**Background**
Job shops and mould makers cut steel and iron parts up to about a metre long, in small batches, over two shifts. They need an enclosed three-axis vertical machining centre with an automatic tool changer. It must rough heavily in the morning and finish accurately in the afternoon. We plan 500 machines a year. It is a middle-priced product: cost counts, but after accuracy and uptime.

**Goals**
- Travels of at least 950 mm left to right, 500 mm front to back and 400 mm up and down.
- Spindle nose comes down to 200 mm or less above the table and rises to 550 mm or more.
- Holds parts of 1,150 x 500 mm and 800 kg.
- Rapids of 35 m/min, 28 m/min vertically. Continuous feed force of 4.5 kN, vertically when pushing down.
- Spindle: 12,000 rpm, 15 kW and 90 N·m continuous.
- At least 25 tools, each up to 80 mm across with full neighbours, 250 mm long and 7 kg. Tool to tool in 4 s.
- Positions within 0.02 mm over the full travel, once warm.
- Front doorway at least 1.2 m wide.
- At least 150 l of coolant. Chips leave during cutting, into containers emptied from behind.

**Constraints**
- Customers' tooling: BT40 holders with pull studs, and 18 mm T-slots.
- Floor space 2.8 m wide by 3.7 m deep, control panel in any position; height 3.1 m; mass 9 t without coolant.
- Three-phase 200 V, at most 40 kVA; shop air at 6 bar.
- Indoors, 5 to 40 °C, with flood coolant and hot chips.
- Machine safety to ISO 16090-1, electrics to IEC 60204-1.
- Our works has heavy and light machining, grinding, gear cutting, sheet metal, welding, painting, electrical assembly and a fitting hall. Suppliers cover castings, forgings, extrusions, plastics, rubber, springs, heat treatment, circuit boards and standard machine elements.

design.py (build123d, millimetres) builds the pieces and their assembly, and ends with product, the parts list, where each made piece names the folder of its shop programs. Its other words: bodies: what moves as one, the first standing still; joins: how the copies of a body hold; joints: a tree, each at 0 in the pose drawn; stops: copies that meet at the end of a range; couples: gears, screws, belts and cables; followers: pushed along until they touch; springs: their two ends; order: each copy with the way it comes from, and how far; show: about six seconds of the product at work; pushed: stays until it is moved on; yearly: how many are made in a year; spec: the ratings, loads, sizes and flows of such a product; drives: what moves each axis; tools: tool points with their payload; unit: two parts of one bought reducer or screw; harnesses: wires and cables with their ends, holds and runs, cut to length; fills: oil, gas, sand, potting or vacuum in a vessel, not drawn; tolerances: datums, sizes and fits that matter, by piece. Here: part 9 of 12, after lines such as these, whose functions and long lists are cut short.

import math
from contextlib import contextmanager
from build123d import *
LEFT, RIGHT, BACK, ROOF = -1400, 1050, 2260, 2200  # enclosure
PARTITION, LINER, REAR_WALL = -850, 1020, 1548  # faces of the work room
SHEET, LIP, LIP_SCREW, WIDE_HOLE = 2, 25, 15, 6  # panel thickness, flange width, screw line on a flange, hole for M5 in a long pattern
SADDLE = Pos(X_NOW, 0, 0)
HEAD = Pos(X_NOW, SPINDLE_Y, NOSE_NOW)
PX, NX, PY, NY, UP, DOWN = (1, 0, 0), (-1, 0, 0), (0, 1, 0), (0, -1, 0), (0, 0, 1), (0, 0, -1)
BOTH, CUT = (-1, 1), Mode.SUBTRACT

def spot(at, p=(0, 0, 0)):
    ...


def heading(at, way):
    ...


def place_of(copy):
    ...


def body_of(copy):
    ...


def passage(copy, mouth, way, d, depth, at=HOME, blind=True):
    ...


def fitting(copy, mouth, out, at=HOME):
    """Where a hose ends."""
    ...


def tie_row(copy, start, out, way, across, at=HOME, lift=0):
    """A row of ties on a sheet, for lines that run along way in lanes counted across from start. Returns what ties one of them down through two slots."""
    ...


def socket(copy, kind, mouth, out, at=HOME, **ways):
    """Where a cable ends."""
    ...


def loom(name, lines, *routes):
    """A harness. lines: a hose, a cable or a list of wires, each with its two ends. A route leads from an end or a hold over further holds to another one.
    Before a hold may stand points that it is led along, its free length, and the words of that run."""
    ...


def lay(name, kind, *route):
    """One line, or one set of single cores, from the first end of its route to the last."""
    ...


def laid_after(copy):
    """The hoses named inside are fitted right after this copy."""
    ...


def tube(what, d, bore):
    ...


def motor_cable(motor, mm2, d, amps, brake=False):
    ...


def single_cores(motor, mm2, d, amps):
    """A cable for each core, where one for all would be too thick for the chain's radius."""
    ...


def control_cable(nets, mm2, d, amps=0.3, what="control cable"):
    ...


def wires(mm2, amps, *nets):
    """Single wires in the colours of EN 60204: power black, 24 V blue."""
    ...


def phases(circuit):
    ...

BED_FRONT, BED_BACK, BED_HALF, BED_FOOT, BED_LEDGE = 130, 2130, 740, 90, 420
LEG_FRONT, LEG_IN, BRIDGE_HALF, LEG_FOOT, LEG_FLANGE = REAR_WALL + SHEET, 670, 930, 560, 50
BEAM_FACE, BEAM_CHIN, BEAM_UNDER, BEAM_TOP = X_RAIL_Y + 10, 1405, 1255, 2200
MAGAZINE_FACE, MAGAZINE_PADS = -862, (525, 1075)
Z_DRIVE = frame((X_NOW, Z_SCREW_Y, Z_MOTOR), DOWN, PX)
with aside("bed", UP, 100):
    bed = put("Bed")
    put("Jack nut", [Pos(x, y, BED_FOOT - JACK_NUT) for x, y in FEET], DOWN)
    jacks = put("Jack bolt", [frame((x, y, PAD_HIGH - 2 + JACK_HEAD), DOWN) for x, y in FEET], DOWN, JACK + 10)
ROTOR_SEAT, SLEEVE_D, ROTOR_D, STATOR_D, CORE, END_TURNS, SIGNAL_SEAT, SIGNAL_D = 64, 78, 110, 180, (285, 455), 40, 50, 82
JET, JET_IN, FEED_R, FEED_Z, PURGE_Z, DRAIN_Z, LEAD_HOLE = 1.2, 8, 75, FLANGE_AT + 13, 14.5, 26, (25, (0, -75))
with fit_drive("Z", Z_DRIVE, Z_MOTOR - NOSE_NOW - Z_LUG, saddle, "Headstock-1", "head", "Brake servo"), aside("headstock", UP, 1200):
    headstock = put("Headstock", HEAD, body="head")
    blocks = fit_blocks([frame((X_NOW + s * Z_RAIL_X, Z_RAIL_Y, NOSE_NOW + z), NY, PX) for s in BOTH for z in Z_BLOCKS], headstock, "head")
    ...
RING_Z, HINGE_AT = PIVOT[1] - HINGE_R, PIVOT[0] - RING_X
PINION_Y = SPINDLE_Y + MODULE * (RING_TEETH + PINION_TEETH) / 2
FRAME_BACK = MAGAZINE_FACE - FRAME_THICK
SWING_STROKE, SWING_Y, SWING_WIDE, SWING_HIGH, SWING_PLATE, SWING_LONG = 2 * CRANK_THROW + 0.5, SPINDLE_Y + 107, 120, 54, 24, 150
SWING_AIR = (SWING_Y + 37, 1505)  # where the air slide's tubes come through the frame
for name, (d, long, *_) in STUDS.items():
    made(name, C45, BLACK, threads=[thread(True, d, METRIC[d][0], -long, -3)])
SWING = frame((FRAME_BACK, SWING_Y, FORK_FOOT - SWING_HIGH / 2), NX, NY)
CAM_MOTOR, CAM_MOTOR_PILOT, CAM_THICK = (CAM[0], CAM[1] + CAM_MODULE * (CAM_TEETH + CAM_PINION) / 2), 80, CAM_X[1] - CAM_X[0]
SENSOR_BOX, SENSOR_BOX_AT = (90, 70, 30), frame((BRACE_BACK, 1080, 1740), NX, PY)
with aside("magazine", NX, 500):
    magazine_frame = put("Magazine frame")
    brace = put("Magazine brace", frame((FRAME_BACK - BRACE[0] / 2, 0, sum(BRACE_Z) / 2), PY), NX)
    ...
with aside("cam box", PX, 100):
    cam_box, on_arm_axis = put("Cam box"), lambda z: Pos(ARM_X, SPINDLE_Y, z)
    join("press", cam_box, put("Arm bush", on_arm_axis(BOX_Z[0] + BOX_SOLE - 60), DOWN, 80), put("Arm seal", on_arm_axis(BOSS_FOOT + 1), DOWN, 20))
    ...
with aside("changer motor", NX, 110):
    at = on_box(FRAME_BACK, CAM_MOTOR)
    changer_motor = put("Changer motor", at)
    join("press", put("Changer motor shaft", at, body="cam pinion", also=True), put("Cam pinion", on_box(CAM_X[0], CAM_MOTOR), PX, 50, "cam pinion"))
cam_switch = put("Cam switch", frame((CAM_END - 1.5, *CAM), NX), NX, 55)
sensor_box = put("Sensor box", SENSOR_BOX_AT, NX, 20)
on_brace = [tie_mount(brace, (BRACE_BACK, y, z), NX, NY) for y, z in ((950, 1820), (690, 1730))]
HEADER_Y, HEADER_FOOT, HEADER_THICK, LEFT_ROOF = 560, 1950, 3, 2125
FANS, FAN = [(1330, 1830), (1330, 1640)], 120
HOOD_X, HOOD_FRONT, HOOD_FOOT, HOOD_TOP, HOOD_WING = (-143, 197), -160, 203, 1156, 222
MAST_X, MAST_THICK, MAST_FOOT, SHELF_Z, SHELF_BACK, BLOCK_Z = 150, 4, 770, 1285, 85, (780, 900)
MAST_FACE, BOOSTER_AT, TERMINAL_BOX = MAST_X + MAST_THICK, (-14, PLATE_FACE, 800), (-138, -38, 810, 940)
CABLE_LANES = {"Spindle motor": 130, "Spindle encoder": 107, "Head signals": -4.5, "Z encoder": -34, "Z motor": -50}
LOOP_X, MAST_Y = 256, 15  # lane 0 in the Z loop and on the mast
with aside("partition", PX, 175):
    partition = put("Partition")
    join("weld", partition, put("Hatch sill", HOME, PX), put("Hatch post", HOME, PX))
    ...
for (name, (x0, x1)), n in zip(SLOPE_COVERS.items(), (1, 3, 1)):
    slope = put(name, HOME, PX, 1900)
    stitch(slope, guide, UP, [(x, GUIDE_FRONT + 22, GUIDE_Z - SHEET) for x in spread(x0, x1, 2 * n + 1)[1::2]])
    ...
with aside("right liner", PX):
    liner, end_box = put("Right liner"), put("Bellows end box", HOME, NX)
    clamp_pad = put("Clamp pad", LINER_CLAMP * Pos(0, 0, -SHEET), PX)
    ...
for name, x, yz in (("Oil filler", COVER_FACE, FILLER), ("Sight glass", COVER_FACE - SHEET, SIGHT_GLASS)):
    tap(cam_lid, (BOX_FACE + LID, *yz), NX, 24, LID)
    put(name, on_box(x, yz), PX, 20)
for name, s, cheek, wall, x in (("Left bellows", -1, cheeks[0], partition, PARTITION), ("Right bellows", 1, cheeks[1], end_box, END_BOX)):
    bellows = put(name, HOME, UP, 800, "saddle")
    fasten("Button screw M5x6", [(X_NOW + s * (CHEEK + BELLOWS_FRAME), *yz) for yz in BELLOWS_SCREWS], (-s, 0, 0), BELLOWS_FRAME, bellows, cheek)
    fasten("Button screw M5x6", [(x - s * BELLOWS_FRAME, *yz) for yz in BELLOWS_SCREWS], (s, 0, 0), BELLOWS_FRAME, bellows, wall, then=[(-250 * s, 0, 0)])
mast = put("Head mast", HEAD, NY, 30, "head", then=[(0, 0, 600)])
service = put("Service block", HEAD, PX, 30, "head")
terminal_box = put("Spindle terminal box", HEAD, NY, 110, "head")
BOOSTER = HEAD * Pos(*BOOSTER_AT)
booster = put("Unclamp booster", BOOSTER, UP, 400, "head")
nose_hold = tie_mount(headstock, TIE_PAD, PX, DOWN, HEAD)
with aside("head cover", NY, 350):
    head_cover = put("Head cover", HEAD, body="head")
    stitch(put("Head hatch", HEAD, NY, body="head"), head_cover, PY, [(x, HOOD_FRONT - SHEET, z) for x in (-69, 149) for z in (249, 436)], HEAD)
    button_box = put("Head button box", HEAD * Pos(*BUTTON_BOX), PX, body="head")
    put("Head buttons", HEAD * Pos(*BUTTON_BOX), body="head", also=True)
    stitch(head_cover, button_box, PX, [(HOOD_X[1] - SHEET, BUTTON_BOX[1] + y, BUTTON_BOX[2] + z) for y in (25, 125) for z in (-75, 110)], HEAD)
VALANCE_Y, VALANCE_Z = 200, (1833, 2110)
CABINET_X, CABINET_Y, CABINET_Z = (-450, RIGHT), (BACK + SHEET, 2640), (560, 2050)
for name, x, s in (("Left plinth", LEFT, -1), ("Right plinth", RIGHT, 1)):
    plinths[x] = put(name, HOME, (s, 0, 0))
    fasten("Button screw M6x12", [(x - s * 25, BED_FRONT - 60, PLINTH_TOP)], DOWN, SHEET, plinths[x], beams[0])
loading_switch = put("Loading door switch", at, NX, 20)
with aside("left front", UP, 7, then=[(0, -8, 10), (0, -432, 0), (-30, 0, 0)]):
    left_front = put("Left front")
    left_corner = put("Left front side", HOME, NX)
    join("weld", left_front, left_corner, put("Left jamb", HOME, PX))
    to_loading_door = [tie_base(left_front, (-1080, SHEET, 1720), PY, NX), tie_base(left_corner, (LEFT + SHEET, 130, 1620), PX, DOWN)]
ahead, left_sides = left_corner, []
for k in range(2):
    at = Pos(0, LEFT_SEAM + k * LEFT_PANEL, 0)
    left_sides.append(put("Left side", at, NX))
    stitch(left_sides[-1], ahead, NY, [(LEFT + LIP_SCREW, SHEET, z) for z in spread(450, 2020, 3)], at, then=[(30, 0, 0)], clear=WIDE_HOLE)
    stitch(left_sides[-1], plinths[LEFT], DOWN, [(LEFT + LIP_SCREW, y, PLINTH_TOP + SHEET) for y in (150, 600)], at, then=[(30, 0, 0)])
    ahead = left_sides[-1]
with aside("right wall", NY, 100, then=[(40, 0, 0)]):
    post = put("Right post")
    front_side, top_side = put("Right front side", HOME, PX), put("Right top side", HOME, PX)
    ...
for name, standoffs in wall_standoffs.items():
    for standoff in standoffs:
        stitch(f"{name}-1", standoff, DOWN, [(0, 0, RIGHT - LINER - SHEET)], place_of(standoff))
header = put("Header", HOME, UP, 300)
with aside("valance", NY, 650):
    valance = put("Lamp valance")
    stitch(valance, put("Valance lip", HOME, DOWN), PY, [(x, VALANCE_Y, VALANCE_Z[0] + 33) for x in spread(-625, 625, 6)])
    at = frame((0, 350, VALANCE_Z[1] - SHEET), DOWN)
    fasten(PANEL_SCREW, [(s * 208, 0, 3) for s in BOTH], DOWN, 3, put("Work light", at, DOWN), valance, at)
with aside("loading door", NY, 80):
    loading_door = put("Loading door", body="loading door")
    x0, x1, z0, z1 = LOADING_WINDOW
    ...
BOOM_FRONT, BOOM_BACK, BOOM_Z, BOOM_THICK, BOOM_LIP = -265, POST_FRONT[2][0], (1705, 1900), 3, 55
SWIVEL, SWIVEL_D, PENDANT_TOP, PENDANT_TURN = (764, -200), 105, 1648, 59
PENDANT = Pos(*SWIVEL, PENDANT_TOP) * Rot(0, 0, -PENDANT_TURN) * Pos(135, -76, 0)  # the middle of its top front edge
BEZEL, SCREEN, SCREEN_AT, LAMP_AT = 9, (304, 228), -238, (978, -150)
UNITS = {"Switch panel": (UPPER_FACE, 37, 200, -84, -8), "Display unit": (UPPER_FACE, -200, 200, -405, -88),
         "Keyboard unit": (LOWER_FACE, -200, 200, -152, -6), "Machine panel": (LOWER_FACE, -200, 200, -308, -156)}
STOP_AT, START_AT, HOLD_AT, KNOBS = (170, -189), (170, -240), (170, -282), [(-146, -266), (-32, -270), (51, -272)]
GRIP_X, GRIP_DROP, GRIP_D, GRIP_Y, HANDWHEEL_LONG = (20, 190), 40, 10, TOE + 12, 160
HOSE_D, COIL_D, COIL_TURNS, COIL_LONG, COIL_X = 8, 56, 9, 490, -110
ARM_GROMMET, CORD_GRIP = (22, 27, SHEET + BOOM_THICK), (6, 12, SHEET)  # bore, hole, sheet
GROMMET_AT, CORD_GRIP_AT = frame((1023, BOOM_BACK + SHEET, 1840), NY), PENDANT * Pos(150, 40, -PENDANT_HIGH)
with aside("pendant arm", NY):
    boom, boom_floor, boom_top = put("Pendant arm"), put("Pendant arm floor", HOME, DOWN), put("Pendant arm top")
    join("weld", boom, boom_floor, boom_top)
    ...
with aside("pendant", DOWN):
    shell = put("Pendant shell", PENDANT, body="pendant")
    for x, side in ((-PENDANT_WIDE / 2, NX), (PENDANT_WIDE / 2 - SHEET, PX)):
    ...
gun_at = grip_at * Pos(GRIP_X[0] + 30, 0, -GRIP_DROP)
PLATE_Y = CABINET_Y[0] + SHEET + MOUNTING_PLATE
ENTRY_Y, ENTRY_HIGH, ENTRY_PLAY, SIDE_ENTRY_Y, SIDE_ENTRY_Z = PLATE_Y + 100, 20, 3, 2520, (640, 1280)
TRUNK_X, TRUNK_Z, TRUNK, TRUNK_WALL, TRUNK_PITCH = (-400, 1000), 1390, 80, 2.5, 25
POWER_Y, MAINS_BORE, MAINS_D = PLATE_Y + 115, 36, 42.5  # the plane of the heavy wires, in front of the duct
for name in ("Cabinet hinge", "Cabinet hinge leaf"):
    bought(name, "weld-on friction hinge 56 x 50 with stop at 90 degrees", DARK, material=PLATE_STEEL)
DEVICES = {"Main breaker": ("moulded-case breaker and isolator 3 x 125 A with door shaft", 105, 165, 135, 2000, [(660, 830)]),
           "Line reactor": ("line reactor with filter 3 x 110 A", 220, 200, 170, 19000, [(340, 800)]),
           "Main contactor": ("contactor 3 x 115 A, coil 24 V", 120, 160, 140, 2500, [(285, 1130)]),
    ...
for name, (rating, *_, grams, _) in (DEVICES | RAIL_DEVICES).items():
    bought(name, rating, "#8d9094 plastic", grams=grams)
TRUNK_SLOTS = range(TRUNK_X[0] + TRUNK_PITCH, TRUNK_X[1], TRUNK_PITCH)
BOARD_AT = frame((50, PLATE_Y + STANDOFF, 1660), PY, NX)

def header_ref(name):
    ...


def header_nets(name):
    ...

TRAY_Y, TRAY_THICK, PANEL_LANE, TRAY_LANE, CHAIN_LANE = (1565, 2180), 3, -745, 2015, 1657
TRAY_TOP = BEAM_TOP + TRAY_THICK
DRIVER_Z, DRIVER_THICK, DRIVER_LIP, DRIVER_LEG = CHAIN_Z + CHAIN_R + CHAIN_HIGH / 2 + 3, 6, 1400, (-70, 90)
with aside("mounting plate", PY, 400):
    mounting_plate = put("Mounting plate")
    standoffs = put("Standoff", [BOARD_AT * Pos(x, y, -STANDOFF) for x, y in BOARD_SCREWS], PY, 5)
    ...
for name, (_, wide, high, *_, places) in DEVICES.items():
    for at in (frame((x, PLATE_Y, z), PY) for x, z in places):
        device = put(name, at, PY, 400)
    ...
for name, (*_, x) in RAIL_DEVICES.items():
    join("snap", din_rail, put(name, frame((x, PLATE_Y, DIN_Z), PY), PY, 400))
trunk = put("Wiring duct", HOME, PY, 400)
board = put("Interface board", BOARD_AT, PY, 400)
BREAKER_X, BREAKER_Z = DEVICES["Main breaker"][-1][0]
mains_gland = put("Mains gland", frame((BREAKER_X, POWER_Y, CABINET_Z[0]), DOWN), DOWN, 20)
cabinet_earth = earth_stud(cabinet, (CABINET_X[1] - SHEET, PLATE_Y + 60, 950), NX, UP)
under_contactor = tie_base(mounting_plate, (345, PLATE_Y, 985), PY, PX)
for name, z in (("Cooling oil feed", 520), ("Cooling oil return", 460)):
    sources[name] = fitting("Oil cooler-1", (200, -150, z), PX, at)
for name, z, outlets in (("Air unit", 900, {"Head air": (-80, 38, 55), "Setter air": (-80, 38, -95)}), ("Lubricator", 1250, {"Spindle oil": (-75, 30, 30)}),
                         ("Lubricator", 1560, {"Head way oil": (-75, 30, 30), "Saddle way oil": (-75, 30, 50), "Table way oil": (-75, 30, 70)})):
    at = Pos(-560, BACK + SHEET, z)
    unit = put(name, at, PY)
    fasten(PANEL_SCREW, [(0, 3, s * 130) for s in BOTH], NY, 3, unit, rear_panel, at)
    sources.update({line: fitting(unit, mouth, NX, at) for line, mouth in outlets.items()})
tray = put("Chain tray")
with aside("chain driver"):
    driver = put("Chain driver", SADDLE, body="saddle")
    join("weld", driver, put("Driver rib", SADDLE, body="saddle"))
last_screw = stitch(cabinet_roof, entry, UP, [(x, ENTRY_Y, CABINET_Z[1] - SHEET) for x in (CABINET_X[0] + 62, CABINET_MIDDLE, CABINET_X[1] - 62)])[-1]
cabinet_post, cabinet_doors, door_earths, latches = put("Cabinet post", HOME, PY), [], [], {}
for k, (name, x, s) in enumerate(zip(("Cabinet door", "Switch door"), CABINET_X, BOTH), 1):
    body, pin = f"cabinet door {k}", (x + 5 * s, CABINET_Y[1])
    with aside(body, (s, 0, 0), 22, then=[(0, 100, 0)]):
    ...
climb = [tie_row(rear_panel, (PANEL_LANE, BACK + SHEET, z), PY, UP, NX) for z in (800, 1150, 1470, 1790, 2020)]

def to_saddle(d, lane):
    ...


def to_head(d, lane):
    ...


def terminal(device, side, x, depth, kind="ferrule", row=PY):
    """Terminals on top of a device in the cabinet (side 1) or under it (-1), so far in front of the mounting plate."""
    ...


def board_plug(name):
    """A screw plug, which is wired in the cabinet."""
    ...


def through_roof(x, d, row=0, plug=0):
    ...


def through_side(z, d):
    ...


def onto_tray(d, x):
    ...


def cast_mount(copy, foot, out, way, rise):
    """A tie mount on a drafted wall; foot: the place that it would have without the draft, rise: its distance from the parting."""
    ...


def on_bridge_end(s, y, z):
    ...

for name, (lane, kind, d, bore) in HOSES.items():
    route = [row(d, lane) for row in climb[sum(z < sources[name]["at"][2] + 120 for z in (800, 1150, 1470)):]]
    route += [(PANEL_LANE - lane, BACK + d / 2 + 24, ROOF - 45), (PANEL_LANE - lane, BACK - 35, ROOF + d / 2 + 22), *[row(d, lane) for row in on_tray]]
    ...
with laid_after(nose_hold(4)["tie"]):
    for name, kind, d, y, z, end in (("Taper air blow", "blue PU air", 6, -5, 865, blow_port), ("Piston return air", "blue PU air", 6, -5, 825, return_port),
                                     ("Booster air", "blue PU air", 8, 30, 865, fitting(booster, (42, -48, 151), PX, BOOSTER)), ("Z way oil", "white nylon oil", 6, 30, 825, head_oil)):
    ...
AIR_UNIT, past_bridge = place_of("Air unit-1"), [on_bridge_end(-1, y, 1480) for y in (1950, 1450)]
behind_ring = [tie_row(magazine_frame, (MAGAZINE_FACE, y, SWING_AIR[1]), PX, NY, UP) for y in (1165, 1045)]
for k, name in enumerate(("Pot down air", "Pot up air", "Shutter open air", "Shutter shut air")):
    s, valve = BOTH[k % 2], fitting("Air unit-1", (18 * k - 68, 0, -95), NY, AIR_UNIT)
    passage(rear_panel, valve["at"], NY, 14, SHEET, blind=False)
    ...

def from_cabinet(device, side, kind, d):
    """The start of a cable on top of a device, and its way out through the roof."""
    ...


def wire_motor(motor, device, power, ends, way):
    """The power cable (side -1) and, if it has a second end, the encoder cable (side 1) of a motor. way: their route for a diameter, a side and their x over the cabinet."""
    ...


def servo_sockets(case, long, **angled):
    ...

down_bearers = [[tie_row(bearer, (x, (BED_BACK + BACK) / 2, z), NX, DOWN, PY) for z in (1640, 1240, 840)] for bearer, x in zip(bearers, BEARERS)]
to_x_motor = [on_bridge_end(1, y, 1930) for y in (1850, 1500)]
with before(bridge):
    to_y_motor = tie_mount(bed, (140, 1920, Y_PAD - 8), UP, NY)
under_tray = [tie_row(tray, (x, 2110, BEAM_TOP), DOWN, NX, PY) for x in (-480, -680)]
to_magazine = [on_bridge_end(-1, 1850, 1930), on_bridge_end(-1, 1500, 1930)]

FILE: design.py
wire_motor("Spindle", "Spindle drive-1", single_cores("Spindle", 25, 11.5, 70),
           [socket(terminal_box, "ferrule", (MAST_X - 22, -113, TERMINAL_BOX[3]), UP, HEAD), socket("Encoder head-1", "M12 8", (0, 0, 58), UP, place_of("Encoder head-1"), exit=PY)],
           lambda d, s, x, lane: [*onto_tray(d, x), (330, CHAIN_LANE + lane + 10, TRAY_TOP + 38), *to_head(d, lane),
                                  *[spot(HEAD, p) for p in ((165, -105, 850), (110, -125, 770), (0, -130, 760), (-105, -70, 700)) if s > 0]])
wire_motor("Z", "Servo drive-3", motor_cable("Z", 4, 14, 18, True), servo_sockets("Brake servo case-1", 215, exit=heading(Z_DRIVE.inverse(), PY)),
           lambda d, s, x, lane: [*onto_tray(d, x), tie_row(tray, (380, CHAIN_LANE, TRAY_TOP), UP, NX, PY)(d, lane), *to_saddle(d, lane),
                                  tie_row(driver, (LOOP_X - 30, DRIVER_LIP + 60, DRIVER_Z), DOWN, NY, PX, SADDLE)(d, lane), *[spot(SADDLE, (140, 1150, 2670))] * (s > 0)])
wire_motor("X", "Servo drive-1", motor_cable("X", 4, 12, 18), servo_sockets("Servo case-2", 165, exit=DOWN),
           lambda d, s, x, lane: [(x + 60, 2270, 2160), (945, 2020, 2010), *[hold(d, 8 * s) for hold in to_x_motor], (965, 1350, 1870 - 20 * s)])
wire_motor("Y", "Servo drive-2", motor_cable("Y", 4, 12, 18), servo_sockets("Servo case-1", 165, exit=DOWN),
           lambda d, s, x, lane: [(x, 2280, 2160), (x, 2195, 2040), *[row(d, 9 * s) for row in down_bearers[0]], (-200, 2170, 620), to_y_motor(d, -8 * s)])
wire_motor("Magazine", "Magazine drive-1", motor_cable("Magazine", 1, 10, 5, True), [socket(magazine_motor, kind, (x, PINION_Y + 40, RING_Z), PY) for kind, x in (("M17 7", -1110), ("M12 8", -1155))],
           lambda d, s, x, lane: [*[row(d, 7 * s) for row in under_tray], (-930, 2020, 2010), to_magazine[0](d, 6 * s - 6), (-1050, 1640, 1550)])
wire_motor("Changer", "Changer inverter-1", motor_cable("Changer", 1, 10, 3.5, True), [socket(changer_motor, "M17 7", (FRAME_BACK - 175, CAM_MOTOR[0] + 45, CAM_MOTOR[1] + 97), PY)],
           lambda d, s, x, lane: [*[row(d, -22) for row in under_tray], (-920, 2010, 2020), *[hold(d, 11) for hold in to_magazine]])
round_bed = [cast_mount(bed, (x, y, z), PX, NY, z - BED_FOOT) for x, y, z in ((BRIDGE_HALF + 8, 1950, 480), (BED_HALF + 5, 1100, 380), (BED_HALF + 5, 300, 380))]
round_bed += [cast_mount(bed, (x, BED_FRONT + 3, 380), NY, NX, 380 - BED_FOOT) for x in (350, -350)]
for side, s, motor in zip(("Left", "Right"), BOTH, ("Coil motor-1", "Coil motor-2")):
    way = [(860, 2280, 2160), (800, 2195, 2000), *[row(8, 9 * s) for row in down_bearers[1]], (940, 2150, 560), round_bed[0](8, 6 * s), (935, 1530, 440), *[hold(8, 6 * s) for hold in round_bed[1:3]],
           (715, 105, 380), *([*[hold(8) for hold in round_bed[3:]], (-450, 98, 382), (-555, 70, 425), 350] if s < 0 else [])]
    lay(f"{side} coil motor", motor_cable(f"{side} coil", 1, 8, 0.7), *from_cabinet("Coil starters-1", 25 * s, "ferrule", 8), *way, socket(motor, "M12 power 4", (62, 110, -46), NY, place_of(motor)))
for name, x, z, d, amps, end in (("Coolant pump", -325, 720, 8, 1.5, socket("Coolant pump-1", "ferrule", (40, 85, 170), PX, place_of("Coolant pump-1"), row=UP)),
                                 ("Oil cooler", -365, 800, 9, 5, socket("Oil cooler-1", "M17 4", (200, 50, 340), PX, place_of("Oil cooler-1")))):
    lay(name, motor_cable(name, 1.5, d, amps), terminal("Pump starters", -1, x, 100), through_side(z, d), end)

# In the cabinet. Light wires cross it in the duct, each line in a lane of its own: so far from the plate, and so far above the duct's middle.
DRESSED, DUCTED, BUS = {"dressed": True}, {"dressed": True, "in": trunk}, {"kind": "Cat6 patch cable", "d": 5.5, "amps": 0.05}
HEAVY, LINK_DEPTH, BUS_DEPTH, RISERS = POWER_Y - PLATE_Y, 230, 165, (-275, 975)
DC_24, TIED = ("+24V", "GND"), {"cover": "ties"}


def in_duct(a, b, depth, level):
    """From one end through the nearest slots to another, or to a grommet."""
    def leg(end):
        (x, y, z), lane = end["at"], PLATE_Y + depth
        slot, s = min(TRUNK_SLOTS, key=lambda slot: abs(slot - x)), math.copysign(1, z - TRUNK_Z)
        return [*[(x, y, z - 45 * s), (slot, lane, TRUNK_Z + 70 * s)] * ((x, y) != (slot, lane)), (slot, lane, TRUNK_Z + level)]

    along, beside = abs(a["at"][0] - b["at"][0]) + TRUNK, sum(abs(end["at"][2] - TRUNK_Z) for end in (a, b)) - TRUNK
    return [a, DUCTED if along > beside else DRESSED, *leg(a), *leg(b)[::-1]]


def ducted(name, kind, a, b, depth, level):
    a, b = (end if isinstance(end, dict) else terminal(*end, depth) for end in (a, b))
    lay(name, kind, *in_duct(a, b, depth, level), b)


def to_riser(start, x, level, z=1840):
    """Along the duct, and out of it at x as far as z."""
    top = (x, start["at"][1], z)
    return [*in_duct(start, {"at": top}, top[1] - PLATE_Y, level), top]


def on_plate(x, z, way, d):
    """A stick-on tie pad on the mounting plate."""
    return {"by": "glue", "on": mounting_plate, "at": [x, PLATE_Y + d / 2, z], "along": list(way)}


def to_pad(start, pad, depth, level):
    """Along the duct, and out of it to a pad."""
    return [*in_duct(start, pad, depth, level), pad]


def jumper(name, kind, a, b, reach=60):
    """A bow between two ends that point the same way."""
    s = a["out"][2]
    z = s * (max(s * end["at"][2] for end in (a, b)) + reach)
    lay(name, kind, a, DRESSED, *[(*end["at"][:2], z) for end in (a, b)], b)


def heavy_terminal(device, side, x, depth=HEAVY):
    return {**terminal(device, side, x, depth, row=PX), "pitch": 20}


with laid_after(last_screw):
    mains, stripped = {"by": "open", "at": [BREAKER_X, CABINET_Y[1] + 90, CABINET_Z[0] - 170], "out": list(NY)}, {"by": mains_gland, "at": [BREAKER_X, POWER_Y, CABINET_Z[0] - 14], "along": list(UP)}
    breaker, earth = heavy_terminal("Main breaker", -1, BREAKER_X), terminal("Earth terminals", -1, 880, 40)
    loom("Mains", [(wires(50, 101, *phases("Mains")), mains, breaker), (wires(25, 0, "PE"), {**mains, "nets": [*phases("Mains"), "PE"]}, earth)],
         [mains, {"cover": f"conduit {MAINS_BORE}"}, stripped, breaker], [stripped, (780, POWER_Y - 40, 680), (880, PLATE_Y + 40, 900), earth])
    lay("Reactor", wires(50, 101, *phases("Switched")), heavy_terminal("Main breaker", 1, BREAKER_X), heavy_terminal("Line reactor", 1, 405))
    lay("Contactor", wires(50, 101, *phases("Filtered")), heavy_terminal("Line reactor", 1, 285), heavy_terminal("Main contactor", -1, 285))
    lay("Supply module", wires(50, 101, *phases("Drives")), heavy_terminal("Main contactor", 1, 285), heavy_terminal("Supply module", -1, 285))
    lay("Branch breakers", wires(16, 15, *phases("Switched")), heavy_terminal("Main breaker", 1, BREAKER_X, 45), heavy_terminal("Branch breakers", -1, 675, 45))
    lay("Cabinet earth", wires(16, 0, "PE"), terminal("Earth terminals", -1, 975, 40), cabinet_earth)
    for end, start in zip(door_earths, (terminal("Pump starters", -1, -345, 40), terminal("Earth terminals", -1, 930, 40))):
        lay(f"Earth of {body_of(end['on'])}", [("PE", "4 mm2 green-yellow flex", 0)], start, on_plate(start["at"][0], start["at"][2] - 100, DOWN, 4.4), (end["at"][0], ENTRY_Y + 100, 740), end)
    for name, kind, a, b, *lane in (("Power supply", wires(1.5, 2, *phases("Control"), "PE"), ("Branch breakers", 1, 675), ("Power supply", 1, 150), 19, -22),
                                    ("Changer inverter", wires(1.5, 5, *phases("Changer"), "PE"), ("Branch breakers", 1, 725), ("Changer inverter", -1, -150), 19, 0),
                                    ("Pump starters", wires(1.5, 7, *phases("Pumps"), "PE"), ("Branch breakers", 1, 775), ("Pump starters", 1, -375), 28, -15),
                                    ("Coil starters", wires(1.5, 2, *phases("Coils"), "PE"), ("Branch breakers", 1, 825), ("Coil starters", -1, 925), 46, 15),
                                    ("Coil control", wires(0.5, 0.1, *header_nets("Coils")[1:]), board_plug("Coils"), ("Coil starters", -1, 875), 28, 15),
                                    ("Pump control", wires(0.5, 0.1, *header_nets("Pumps")), board_plug("Pumps"), ("Pump starters", 1, -325), 11, 0),
                                    ("Unlock request", wires(0.5, 0.1, *header_nets("Guard")[1:]), board_plug("Guard"), ("Safety relay", 1, 400), 11, -20),
                                    ("Board supply", wires(1.5, 7, *header_nets("Supply")), board_plug("Supply"), ("Fuse terminals", 1, 500), 11, -8),
                                    ("Drive supply", wires(1.5, 4, *DC_24), ("Fuse terminals", 1, 550), ("Supply module", -1, 225), 11, 4),
                                    ("Drive earth", wires(16, 0, "PE"), ("Earth terminals", 1, 875), ("Supply module", -1, 375), 11, 18),
                                    ("Controller supply", wires(1.5, 3.5, *DC_24), ("Fuse terminals", 1, 525), ("Controller", 1, 0), 37, -22),
                                    ("Torque off", wires(0.75, 0.2, "STO1", "STO2"), ("Safety relay", 1, 475), ("Supply module", -1, 350), 46, 0)):
        ducted(name, kind, a, b, *lane)
    lay("Fuse terminals", wires(4, 23, *DC_24), terminal("Power supply", -1, 150, 40), under_contactor(7), terminal("Fuse terminals", -1, 580, 40))
    jumper("Safety supply", wires(0.75, 1, *DC_24), terminal("Fuse terminals", -1, 515, 45), terminal("Safety relay", -1, 460, 45), 40)
    jumper("Contactor coil", wires(0.75, 0.4, "DRIVES_ON", "GND", "+24V", "DROPPED"), terminal("Safety relay", 1, 400, 85), terminal("Main contactor", 1, 330, 70), 50)
    cnc, on_board = socket("Controller-1", "D-sub 37", (-60, 100, DEVICES["Controller"][3] - 2), UP, place_of("Controller-1") * Rot(0, 0, 180), row=PX), socket(board, "D-sub", (0, 0, 14), UP, BOARD_AT)
    lay("Board signals", {"kind": "ready-made 37-way D-sub cable", "d": 9, "amps": 0.3}, {**on_board, "header": {"board": board, "ref": header_ref("Controller")}},
        (40, PLATE_Y + 180, 1590), (-10, PLATE_Y + 290, 1320), cnc)
    row = ["Servo drive-2", "Magazine drive-1", "Changer inverter-1", "Supply module-1", "Spindle drive-1", "Servo drive-3", "Servo drive-1"]
    edge = lambda copy, s, inset: spot(place_of(copy))[0] + s * (DEVICES[copy.rpartition("-")[0]][1] / 2 - inset)
    for k, (a, b) in enumerate(zip(row, row[1:]), 1):
        depth = BUS_DEPTH - 35 * (row[2] in (a, b))
        jumper(f"Drive bus {k}", BUS, terminal(a, -1, edge(a, 1, 25), depth, "RJ45"), terminal(b, -1, edge(b, -1, 25), depth, "RJ45"), 65)
    lay("Drive bus", BUS, terminal("Controller", 1, -190, 150, "RJ45"), terminal(row[0], -1, edge(row[0], -1, 25), BUS_DEPTH, "RJ45"))
    row.remove("Changer inverter-1")
    for k, (a, b, mm2, amps) in enumerate(zip(row, row[1:], (10, 10, 35, 10, 10), (16, 20, 80, 32, 16)), 1):
        inset = 25 + 45 * (mm2 > 10)
        jumper(f"DC link {k}", [*wires(mm2, amps, "DC+", "DC-"), *wires(1.5, 2, *DC_24), *wires(0.75, 0.1, "STO1", "STO2")],
               terminal(a, -1, edge(a, 1, inset), LINK_DEPTH), terminal(b, -1, edge(b, -1, inset), LINK_DEPTH), 100)

    # Oilers and air unit, through the cabinet's side.
    for name, x, level, z, d, end in (("Way oiler", -325, -6, 1150, 5, socket("Lubricator-2", "M12 4", (-45, 133, 50), PY, place_of("Lubricator-2"))),
                                      ("Spindle oiler", -350, 4, 1100, 5, socket("Lubricator-1", "M12 4", (-45, 133, 50), PY, place_of("Lubricator-1"))),
                                      ("Air unit", -375, 14, 1050, 6, socket("Air unit-1", "M12 8", (-20, 70, -95), PY, AIR_UNIT))):
        lay(name, control_cable(header_nets(name), 0.34, d, 1.3), *to_pad(board_plug(name), on_plate(x, TRUNK_Z - 150, DOWN, d), 28, level),
            (x, PLATE_Y + 70, (1200 + z) / 2), (-350, SIDE_ENTRY_Y - 30, z), through_side(z, d), end)

# To the head: one cable to the valve island, and from there to the clamp switches, the booster's valve and the button box.
THERMISTOR = ("WINDING_T1", "WINDING_T2")  # the spindle drive reads it over the encoder's cable
plug, lane = board_plug("Head"), CABLE_LANES["Head signals"]
lay("Head signals", control_cable(plug["nets"], 0.25, 9, what="chain cable"), plug, through_roof(plug["at"][0], 9), (200, TRAY_Y[1] + 60, TRAY_TOP + 80), onto_tray(9, 560)[1], (400, CHAIN_LANE + 10, TRAY_TOP + 38), *to_head(9, lane),
    socket(service, "M12 12", (MAST_FACE + 12, 25, BLOCK_Z[1]), UP, HEAD))
with laid_after(nose_hold(4)["tie"]):
    for k, (net, y) in enumerate((("CLAMPED", 5), ("UNCLAMPED", 25)), 1):
        lay(f"Clamp switch {k}", control_cable([*plug["nets"][:2], net], 0.25, 4, 0.02), socket(service, "M8 3", (MAST_FACE + 12, y, BLOCK_Z[0]), DOWN, HEAD),
            *[spot(HEAD, p) for p in ((125, -12 * k, 700), (60, 50 - 110 * (k == 1), 785), (-70, 50 - 110 * (k == 1), 775))],
            socket(f"Clamp switch-{k}", "M8 3", (0, 0, 42), UP, place_of(f"Clamp switch-{k}"), exit=PY))
    stator_leads = [(f"Spindle {phase}", "25 mm2 black", 70) for phase in "UVW"] + wires(0.25, 0.01, *THERMISTOR)
    lay("Stator leads", stator_leads, socket("Stator-1", "lead", (*LEAD_HOLE[1], CORE[1] + END_TURNS), UP, HEAD), *[spot(HEAD, (*LEAD_HOLE[1], z)) for z in (560, 680, 770)],
        socket(terminal_box, "ferrule", (MAST_X - 80, -75, 880), NX, HEAD, row=PY))
    lay("Thermistor", control_cable(THERMISTOR, 0.25, 4, 0.01), socket(terminal_box, "M8 3", (MAST_X - 80, -122, 830), NX, HEAD), spot(HEAD, (-50, -100, 800)),
        socket("Encoder head-1", "lead", spot(Pos(0, 0, 6) * place_of("Encoder head-1"), (0, 0, 56)), UP))
    passage(mast, (MAST_X, 45, 1000), PX, 16, MAST_THICK, HEAD, blind=False)
    lay("Booster valve", control_cable(["UNCLAMP", "GND"], 0.25, 4, 0.1), socket(service, "M8 3", (MAST_FACE + 12, 90, BLOCK_Z[1]), UP, HEAD),
        *[spot(HEAD, p) for p in ((175, 60, 985), (MAST_X, 45, 1000))], socket(booster, "M8 3", (30, -104, 151), PX, BOOSTER))
    passage(head_cover, (HOOD_X[1], 10, 400), NX, 24, SHEET, HEAD, blind=False)
    lay("Head buttons", control_cable([*plug["nets"][:2], *plug["nets"][-3:]], 0.25, 5, 0.02), socket(service, "M12 5", (MAST_FACE + 12, 50, BLOCK_Z[0]), DOWN, HEAD), spot(HEAD, (165, -15, 580)),
        socket(button_box, "M12 5", (HOOD_X[1], 10, 400), NX, HEAD, exit=UP))

# To the front: one loom between the right liner and the side panels, for pendant, stop button, door lock, lamps, fans and air gun.
past_beam = on_bridge_end(1, 1820, 2040)(22)
along_liner = [{**tie_row(liner, (LINER + SHEET, y, z), PX, NY, UP)(d), "after": left_sides[-1]}  # tied on before the right wall closes over it
               for y, z, d in ((1470, 2040, 21), (1180, 2040, 21), (820, 2040, 21), (500, 2000, 18), (160, 1880, 18))]
beneath_tray = [tie_row(tray, (x, 2150, BEAM_TOP), DOWN, PX, PY)(d) for x, d in ((-540, 8), (-20, 8), (350, 13), (720, 13))]
along_header = [{**tie_row(header, (x, HEADER_Y + 22, ROOF - HEADER_THICK), DOWN, NX, PY)(5), "after": header} for x in (880, 660)]
LIGHT_FEED = (570, 2080)  # where the work light's cable passes the header
in_valance = {"by": "glue", "on": valance, "at": [LIGHT_FEED[0], HEADER_Y - 80, VALANCE_Z[1] - SHEET - 2.5], "along": list(NY)}
at_fans, boom_hold, pendant_holds = tie_row(liner, (LINER, 1470, 1900), NX, DOWN, PY)(4.5), {**in_boom(18), "after": in_boom(18)["tie"]}, [hold(d) for hold, d in zip(in_pendant, (17, 12))]


def behind_unit(name, kind, u, v, **ways):
    return socket(f"{name}-1", kind, (u, v, -40), DOWN, PENDANT * UNITS[name][0], **ways)


def behind_button(copy):
    return socket(copy, "ferrule", (0, 0, -35), DOWN, place_of(copy))


def two_channels(name):
    return [f"{name}_{contact}" for contact in (11, 12, 21, 22)]


lamps, gun_air = board_plug("Lamps"), fitting("Air unit-1", (-80, 60, 55), NX, AIR_UNIT)
FRONT_LINES = {"data": (BUS, terminal("Controller", 1, -50, 55, "RJ45"), behind_unit("Display unit", "RJ45", -110, -330)),
               "supply": (control_cable([*DC_24, "PE"], 1.5, 7, 3), terminal("Fuse terminals", 1, 575, 37), behind_unit("Display unit", "pluggable 5.08 3", -110, -375)),
               "stop": (control_cable(two_channels("STOP1"), 0.5, 6, 0.02), terminal("Safety relay", 1, 425, 58, row=PX), behind_button("Emergency stop-2")),
               "lock": (control_cable([*DC_24, "RELEASE", *two_channels("DOOR")], 0.34, 6), terminal("Safety relay", 1, 425, 66, row=PX), socket("Door lock-1", "M12 8", (58, 0, 0), DOWN, place_of("Door lock-1"))),
               "fans": (control_cable(DC_24, 0.5, 4.5), terminal("Fuse terminals", 1, 600, 46), socket("Fan-1", "spring", (FAN / 2, 25, 12), PX, place_of("Fan-1"))),
               "roof fan": (control_cable(DC_24, 0.75, 5, 4), terminal("Fuse terminals", 1, 625, 46), socket("Cabinet fan-1", "spring", (15, 0, -20), DOWN, place_of("Cabinet fan-1"))),
               "light": (control_cable(["WORK_LIGHT", "GND"], 0.5, 5, 0.85), lamps, socket("Work light-1", "M12 4", (195, 0, 25), PX, place_of("Work light-1"))),
               "lamp": (control_cable(["RED", "AMBER", "GREEN", "GND"], 0.34, 5, 0.1), lamps, {**socket(lamp, "spring", (*LAMP_AT, BOOM_Z[1]), DOWN), "after": lamp}),
               "air": (tube("black PU air", 8, 5), gun_air, fitting("Coiled hose-1", (COIL_X + COIL_D / 2, 30, GRIP_DROP), UP, gun_at))}
near, far = ({name: line[k] for name, line in FRONT_LINES.items()} for k in (1, 2))
riser = [on_plate(RISERS[1], z, UP, 17) for z in (TRUNK_Z + 170, 1830)]
passage(post, far["lock"]["at"], DOWN, 20, SHEET, blind=False)
passage(shell, far["air"]["at"], UP, 12, SHEET, blind=False)
for copy in (header, valance):
    passage(copy, (LIGHT_FEED[0], HEADER_Y + HEADER_THICK, LIGHT_FEED[1]), NY, 20, HEADER_THICK + SHEET, blind=False)

with laid_after(last_screw):
    loom("Front loom", [*FRONT_LINES.values()],
         *[to_pad(near[name], riser[0], near[name]["at"][1] - PLATE_Y, level) for name, level in (("supply", 0), ("data", 8), ("stop", 0), ("lock", 0), ("fans", -8), ("roof fan", -16))],
         [riser[0], TIED, riser[1], TIED, through_roof(955, 16), TIED, (945, 2290, 2160), (950, 2050, 2100), past_beam], [riser[1], (930, 2400, 1940), far["roof fan"]],
         [gun_air, *[row(8, -56) for row in climb[1:]], (PANEL_LANE + 65, BACK, ROOF - 45), *beneath_tray, (920, 2020, 2130), past_beam],
         [lamps, through_roof(lamps["at"][0], 10), (160, 2280, 2160), beneath_tray[2]],
         [past_beam, (1034, 1610, 2040), *[item for hold in along_liner for item in (TIED, hold)], TIED, spot(GROMMET_AT, (0, 0, -30)), spot(GROMMET_AT, (0, 0, 30)), boom_hold,
          (*SWIVEL, BOOM_Z[0] + 20), (*SWIVEL, PENDANT_TOP), *pendant_holds, far["air"]],
         [past_beam, (990, 1560, 2020), at_fans, far["fans"]],
         [along_liner[2], (1030, 700, 2110), *along_header, (LIGHT_FEED[0], HEADER_Y + 24, 2130), (LIGHT_FEED[0], HEADER_Y, LIGHT_FEED[1]), in_valance, far["light"]],
         [along_liner[2], (1034, 600, 2115), (1005, 510, 2125), (800, 445, 2110), far["lock"]],
         [boom_hold, (830, -190, 1830), (900, -150, 1815), far["lamp"]],
         [pendant_holds[0], far["data"]], [pendant_holds[0], far["supply"]], [pendant_holds[1], spot(PENDANT, (0, 90, -620)), far["stop"]])
    lay("Lower fan", FRONT_LINES["fans"][0], *[socket(f"Fan-{k}", "spring", (FAN / 2, v, 12), PX, place_of(f"Fan-{k}")) for k, v in ((1, 42), (2, -42))])

    # In the pendant, a bus joins the panels to the display.
    panel_bus, small = control_cable([*DC_24, "PANEL_A", "PANEL_B"], 0.25, 4.5, what="screened cable"), "Micro-Fit 2x2"
    for a, b in ((("Display unit", small, 120, -135), ("Switch panel", small, 120, -45)), (("Display unit", small, 60, -370), ("Keyboard unit", small, 60, -45)),
                 (("Keyboard unit", small, 0, -105), ("Machine panel", small, 0, -195))):
        lay(b[0], panel_bus, behind_unit(*a), 150, behind_unit(*b))
    for name, (_, v) in (("Start button", START_AT), ("Hold button", HOLD_AT)):
        lay(name, wires(0.5, 0.02, "+24V", name.split()[0].upper()), behind_unit("Machine panel", "pluggable 3.81 2", 110, v), 130, behind_button(f"{name}-1"))
    lay("Handwheel", control_cable([*DC_24, "PULSE_A", "PULSE_B", "PANEL_A", "PANEL_B"], 0.25, CORD_GRIP[0], 0.05, "screened cable"),
        socket("Handwheel-1", "lead", (0, 0, -HANDWHEEL_LONG), DOWN, place_of("Handwheel-1")), *[spot(CORD_GRIP_AT, p) for p in ((-5, -140, -540), (0, -65, -630), (0, 10, -540))],
        {"by": "Cord grip-1", "at": spot(CORD_GRIP_AT, (0, 0, 1)), "along": list(UP)}, behind_unit("Machine panel", "Micro-Fit 2x3", 60, -280))

    # To the magazine: the changer's switches and the magazine panel by way of the sensor box, the stop button and the door's switch by cables of their own.
    plug, (half, top, deep) = board_plug("Changer"), (size / 2 for size in SENSOR_BOX)
    at_box = lambda kind, u, v, out: socket(sensor_box, kind, (u, v, deep), out, SENSOR_BOX_AT)
    sensor = lambda *nets: control_cable([*plug["nets"][:2], *nets], 0.25, 4 + (len(nets) > 2), 0.02)
    LEFT_LINES = {"box": (control_cable(plug["nets"], 0.25, 7, 0.1), plug, at_box("M12 12", half, 15, PX)),
                  "stop": (control_cable(two_channels("STOP2"), 0.5, 6, 0.02), terminal("Safety relay", 1, 450, 58, row=PX), behind_button("Emergency stop-1")),
                  "switch": (control_cable(two_channels("HATCH"), 0.34, 5, 0.02), terminal("Safety relay", 1, 450, 66, row=PX), socket(loading_switch, "M12 4", (-25, 30, 0), PY, place_of(loading_switch))),
                  "panel": (sensor(*plug["nets"][-3:]), at_box("M12 5", -half, 15, NX), socket(magazine_panel, "M12 5", (0, 40, -40), DOWN, place_of(magazine_panel))),
                  "cam": (sensor("ARM_HOME", "ARM_GRIP", "ARM_END"), at_box("M12 5", -half, -10, NX), socket(cam_switch, "M12 5", (0, 0, 60), UP, place_of(cam_switch)))}
    near, far = ({name: line[k] for name, line in LEFT_LINES.items()} for k in (1, 2))
    to_box = [*[row(13, -38.5) for row in under_tray], (-925, 1980, 2070), on_bridge_end(-1, 1800, 2020)(13), on_bridge_end(-1, 1420, 2020)(13)]
    to_door = [on_brace[0](10), on_brace[1](12), tie_row(partition, (PARTITION - SHEET, 230, 1720), NX, NY, UP)(11), *[hold(10) for hold in to_loading_door]]
    on_door = on_loading_door(10)
    loom("Magazine loom", [*LEFT_LINES.values()], [plug, through_roof(plug["at"][0], 7), *to_box, *to_door, 300, on_door, (-1300, 75, 1385), far["panel"]],
         *[[*to_riser(near[name], RISERS[0], 0), (RISERS[0], ENTRY_Y + 9 * row, 1980), through_roof(RISERS[0], LEFT_LINES[name][0]["d"], row), to_box[0]] for name, row in zip(("stop", "switch"), BOTH)],
         [to_box[-1], (-1010, 1270, 1860), far["box"]], [near["panel"], to_door[1]], [near["cam"], to_door[1], far["cam"]], [to_door[2], far["switch"]], [on_door, (-1290, 70, 1385), (-1300, 95, 1240), far["stop"]])
with laid_after("@partition"):
    reed = socket(shutter_cylinder, "lead", (-15, 0, 495), NX, rod_at)
    passage(partition, (PARTITION, *reed["at"][1:]), NX, 16, SHEET, blind=False)
    lay("Shutter switches", sensor("SHUTTER_OPEN", "SHUTTER_SHUT"), at_box("M8 4", -5, -top, NY), reed)
    z = SWING_AIR[1] - 15.5
    lay("Pot switches", sensor("POT_UP", "POT_DOWN"), at_box("M8 4", half, -15, PX), (-1005, 1235, 1680), (-880, 1260, 1560), *[{**row(4, -15.5), "after": "@magazine"} for row in behind_ring], (MAGAZINE_FACE + 4, SWING_AIR[0] + 22, z),
        (FRAME_BACK, SWING_AIR[0] + 4, z - 1), socket(swing_slide, "lead", (-39, SWING_HIGH / 2, 17), PY, SWING))
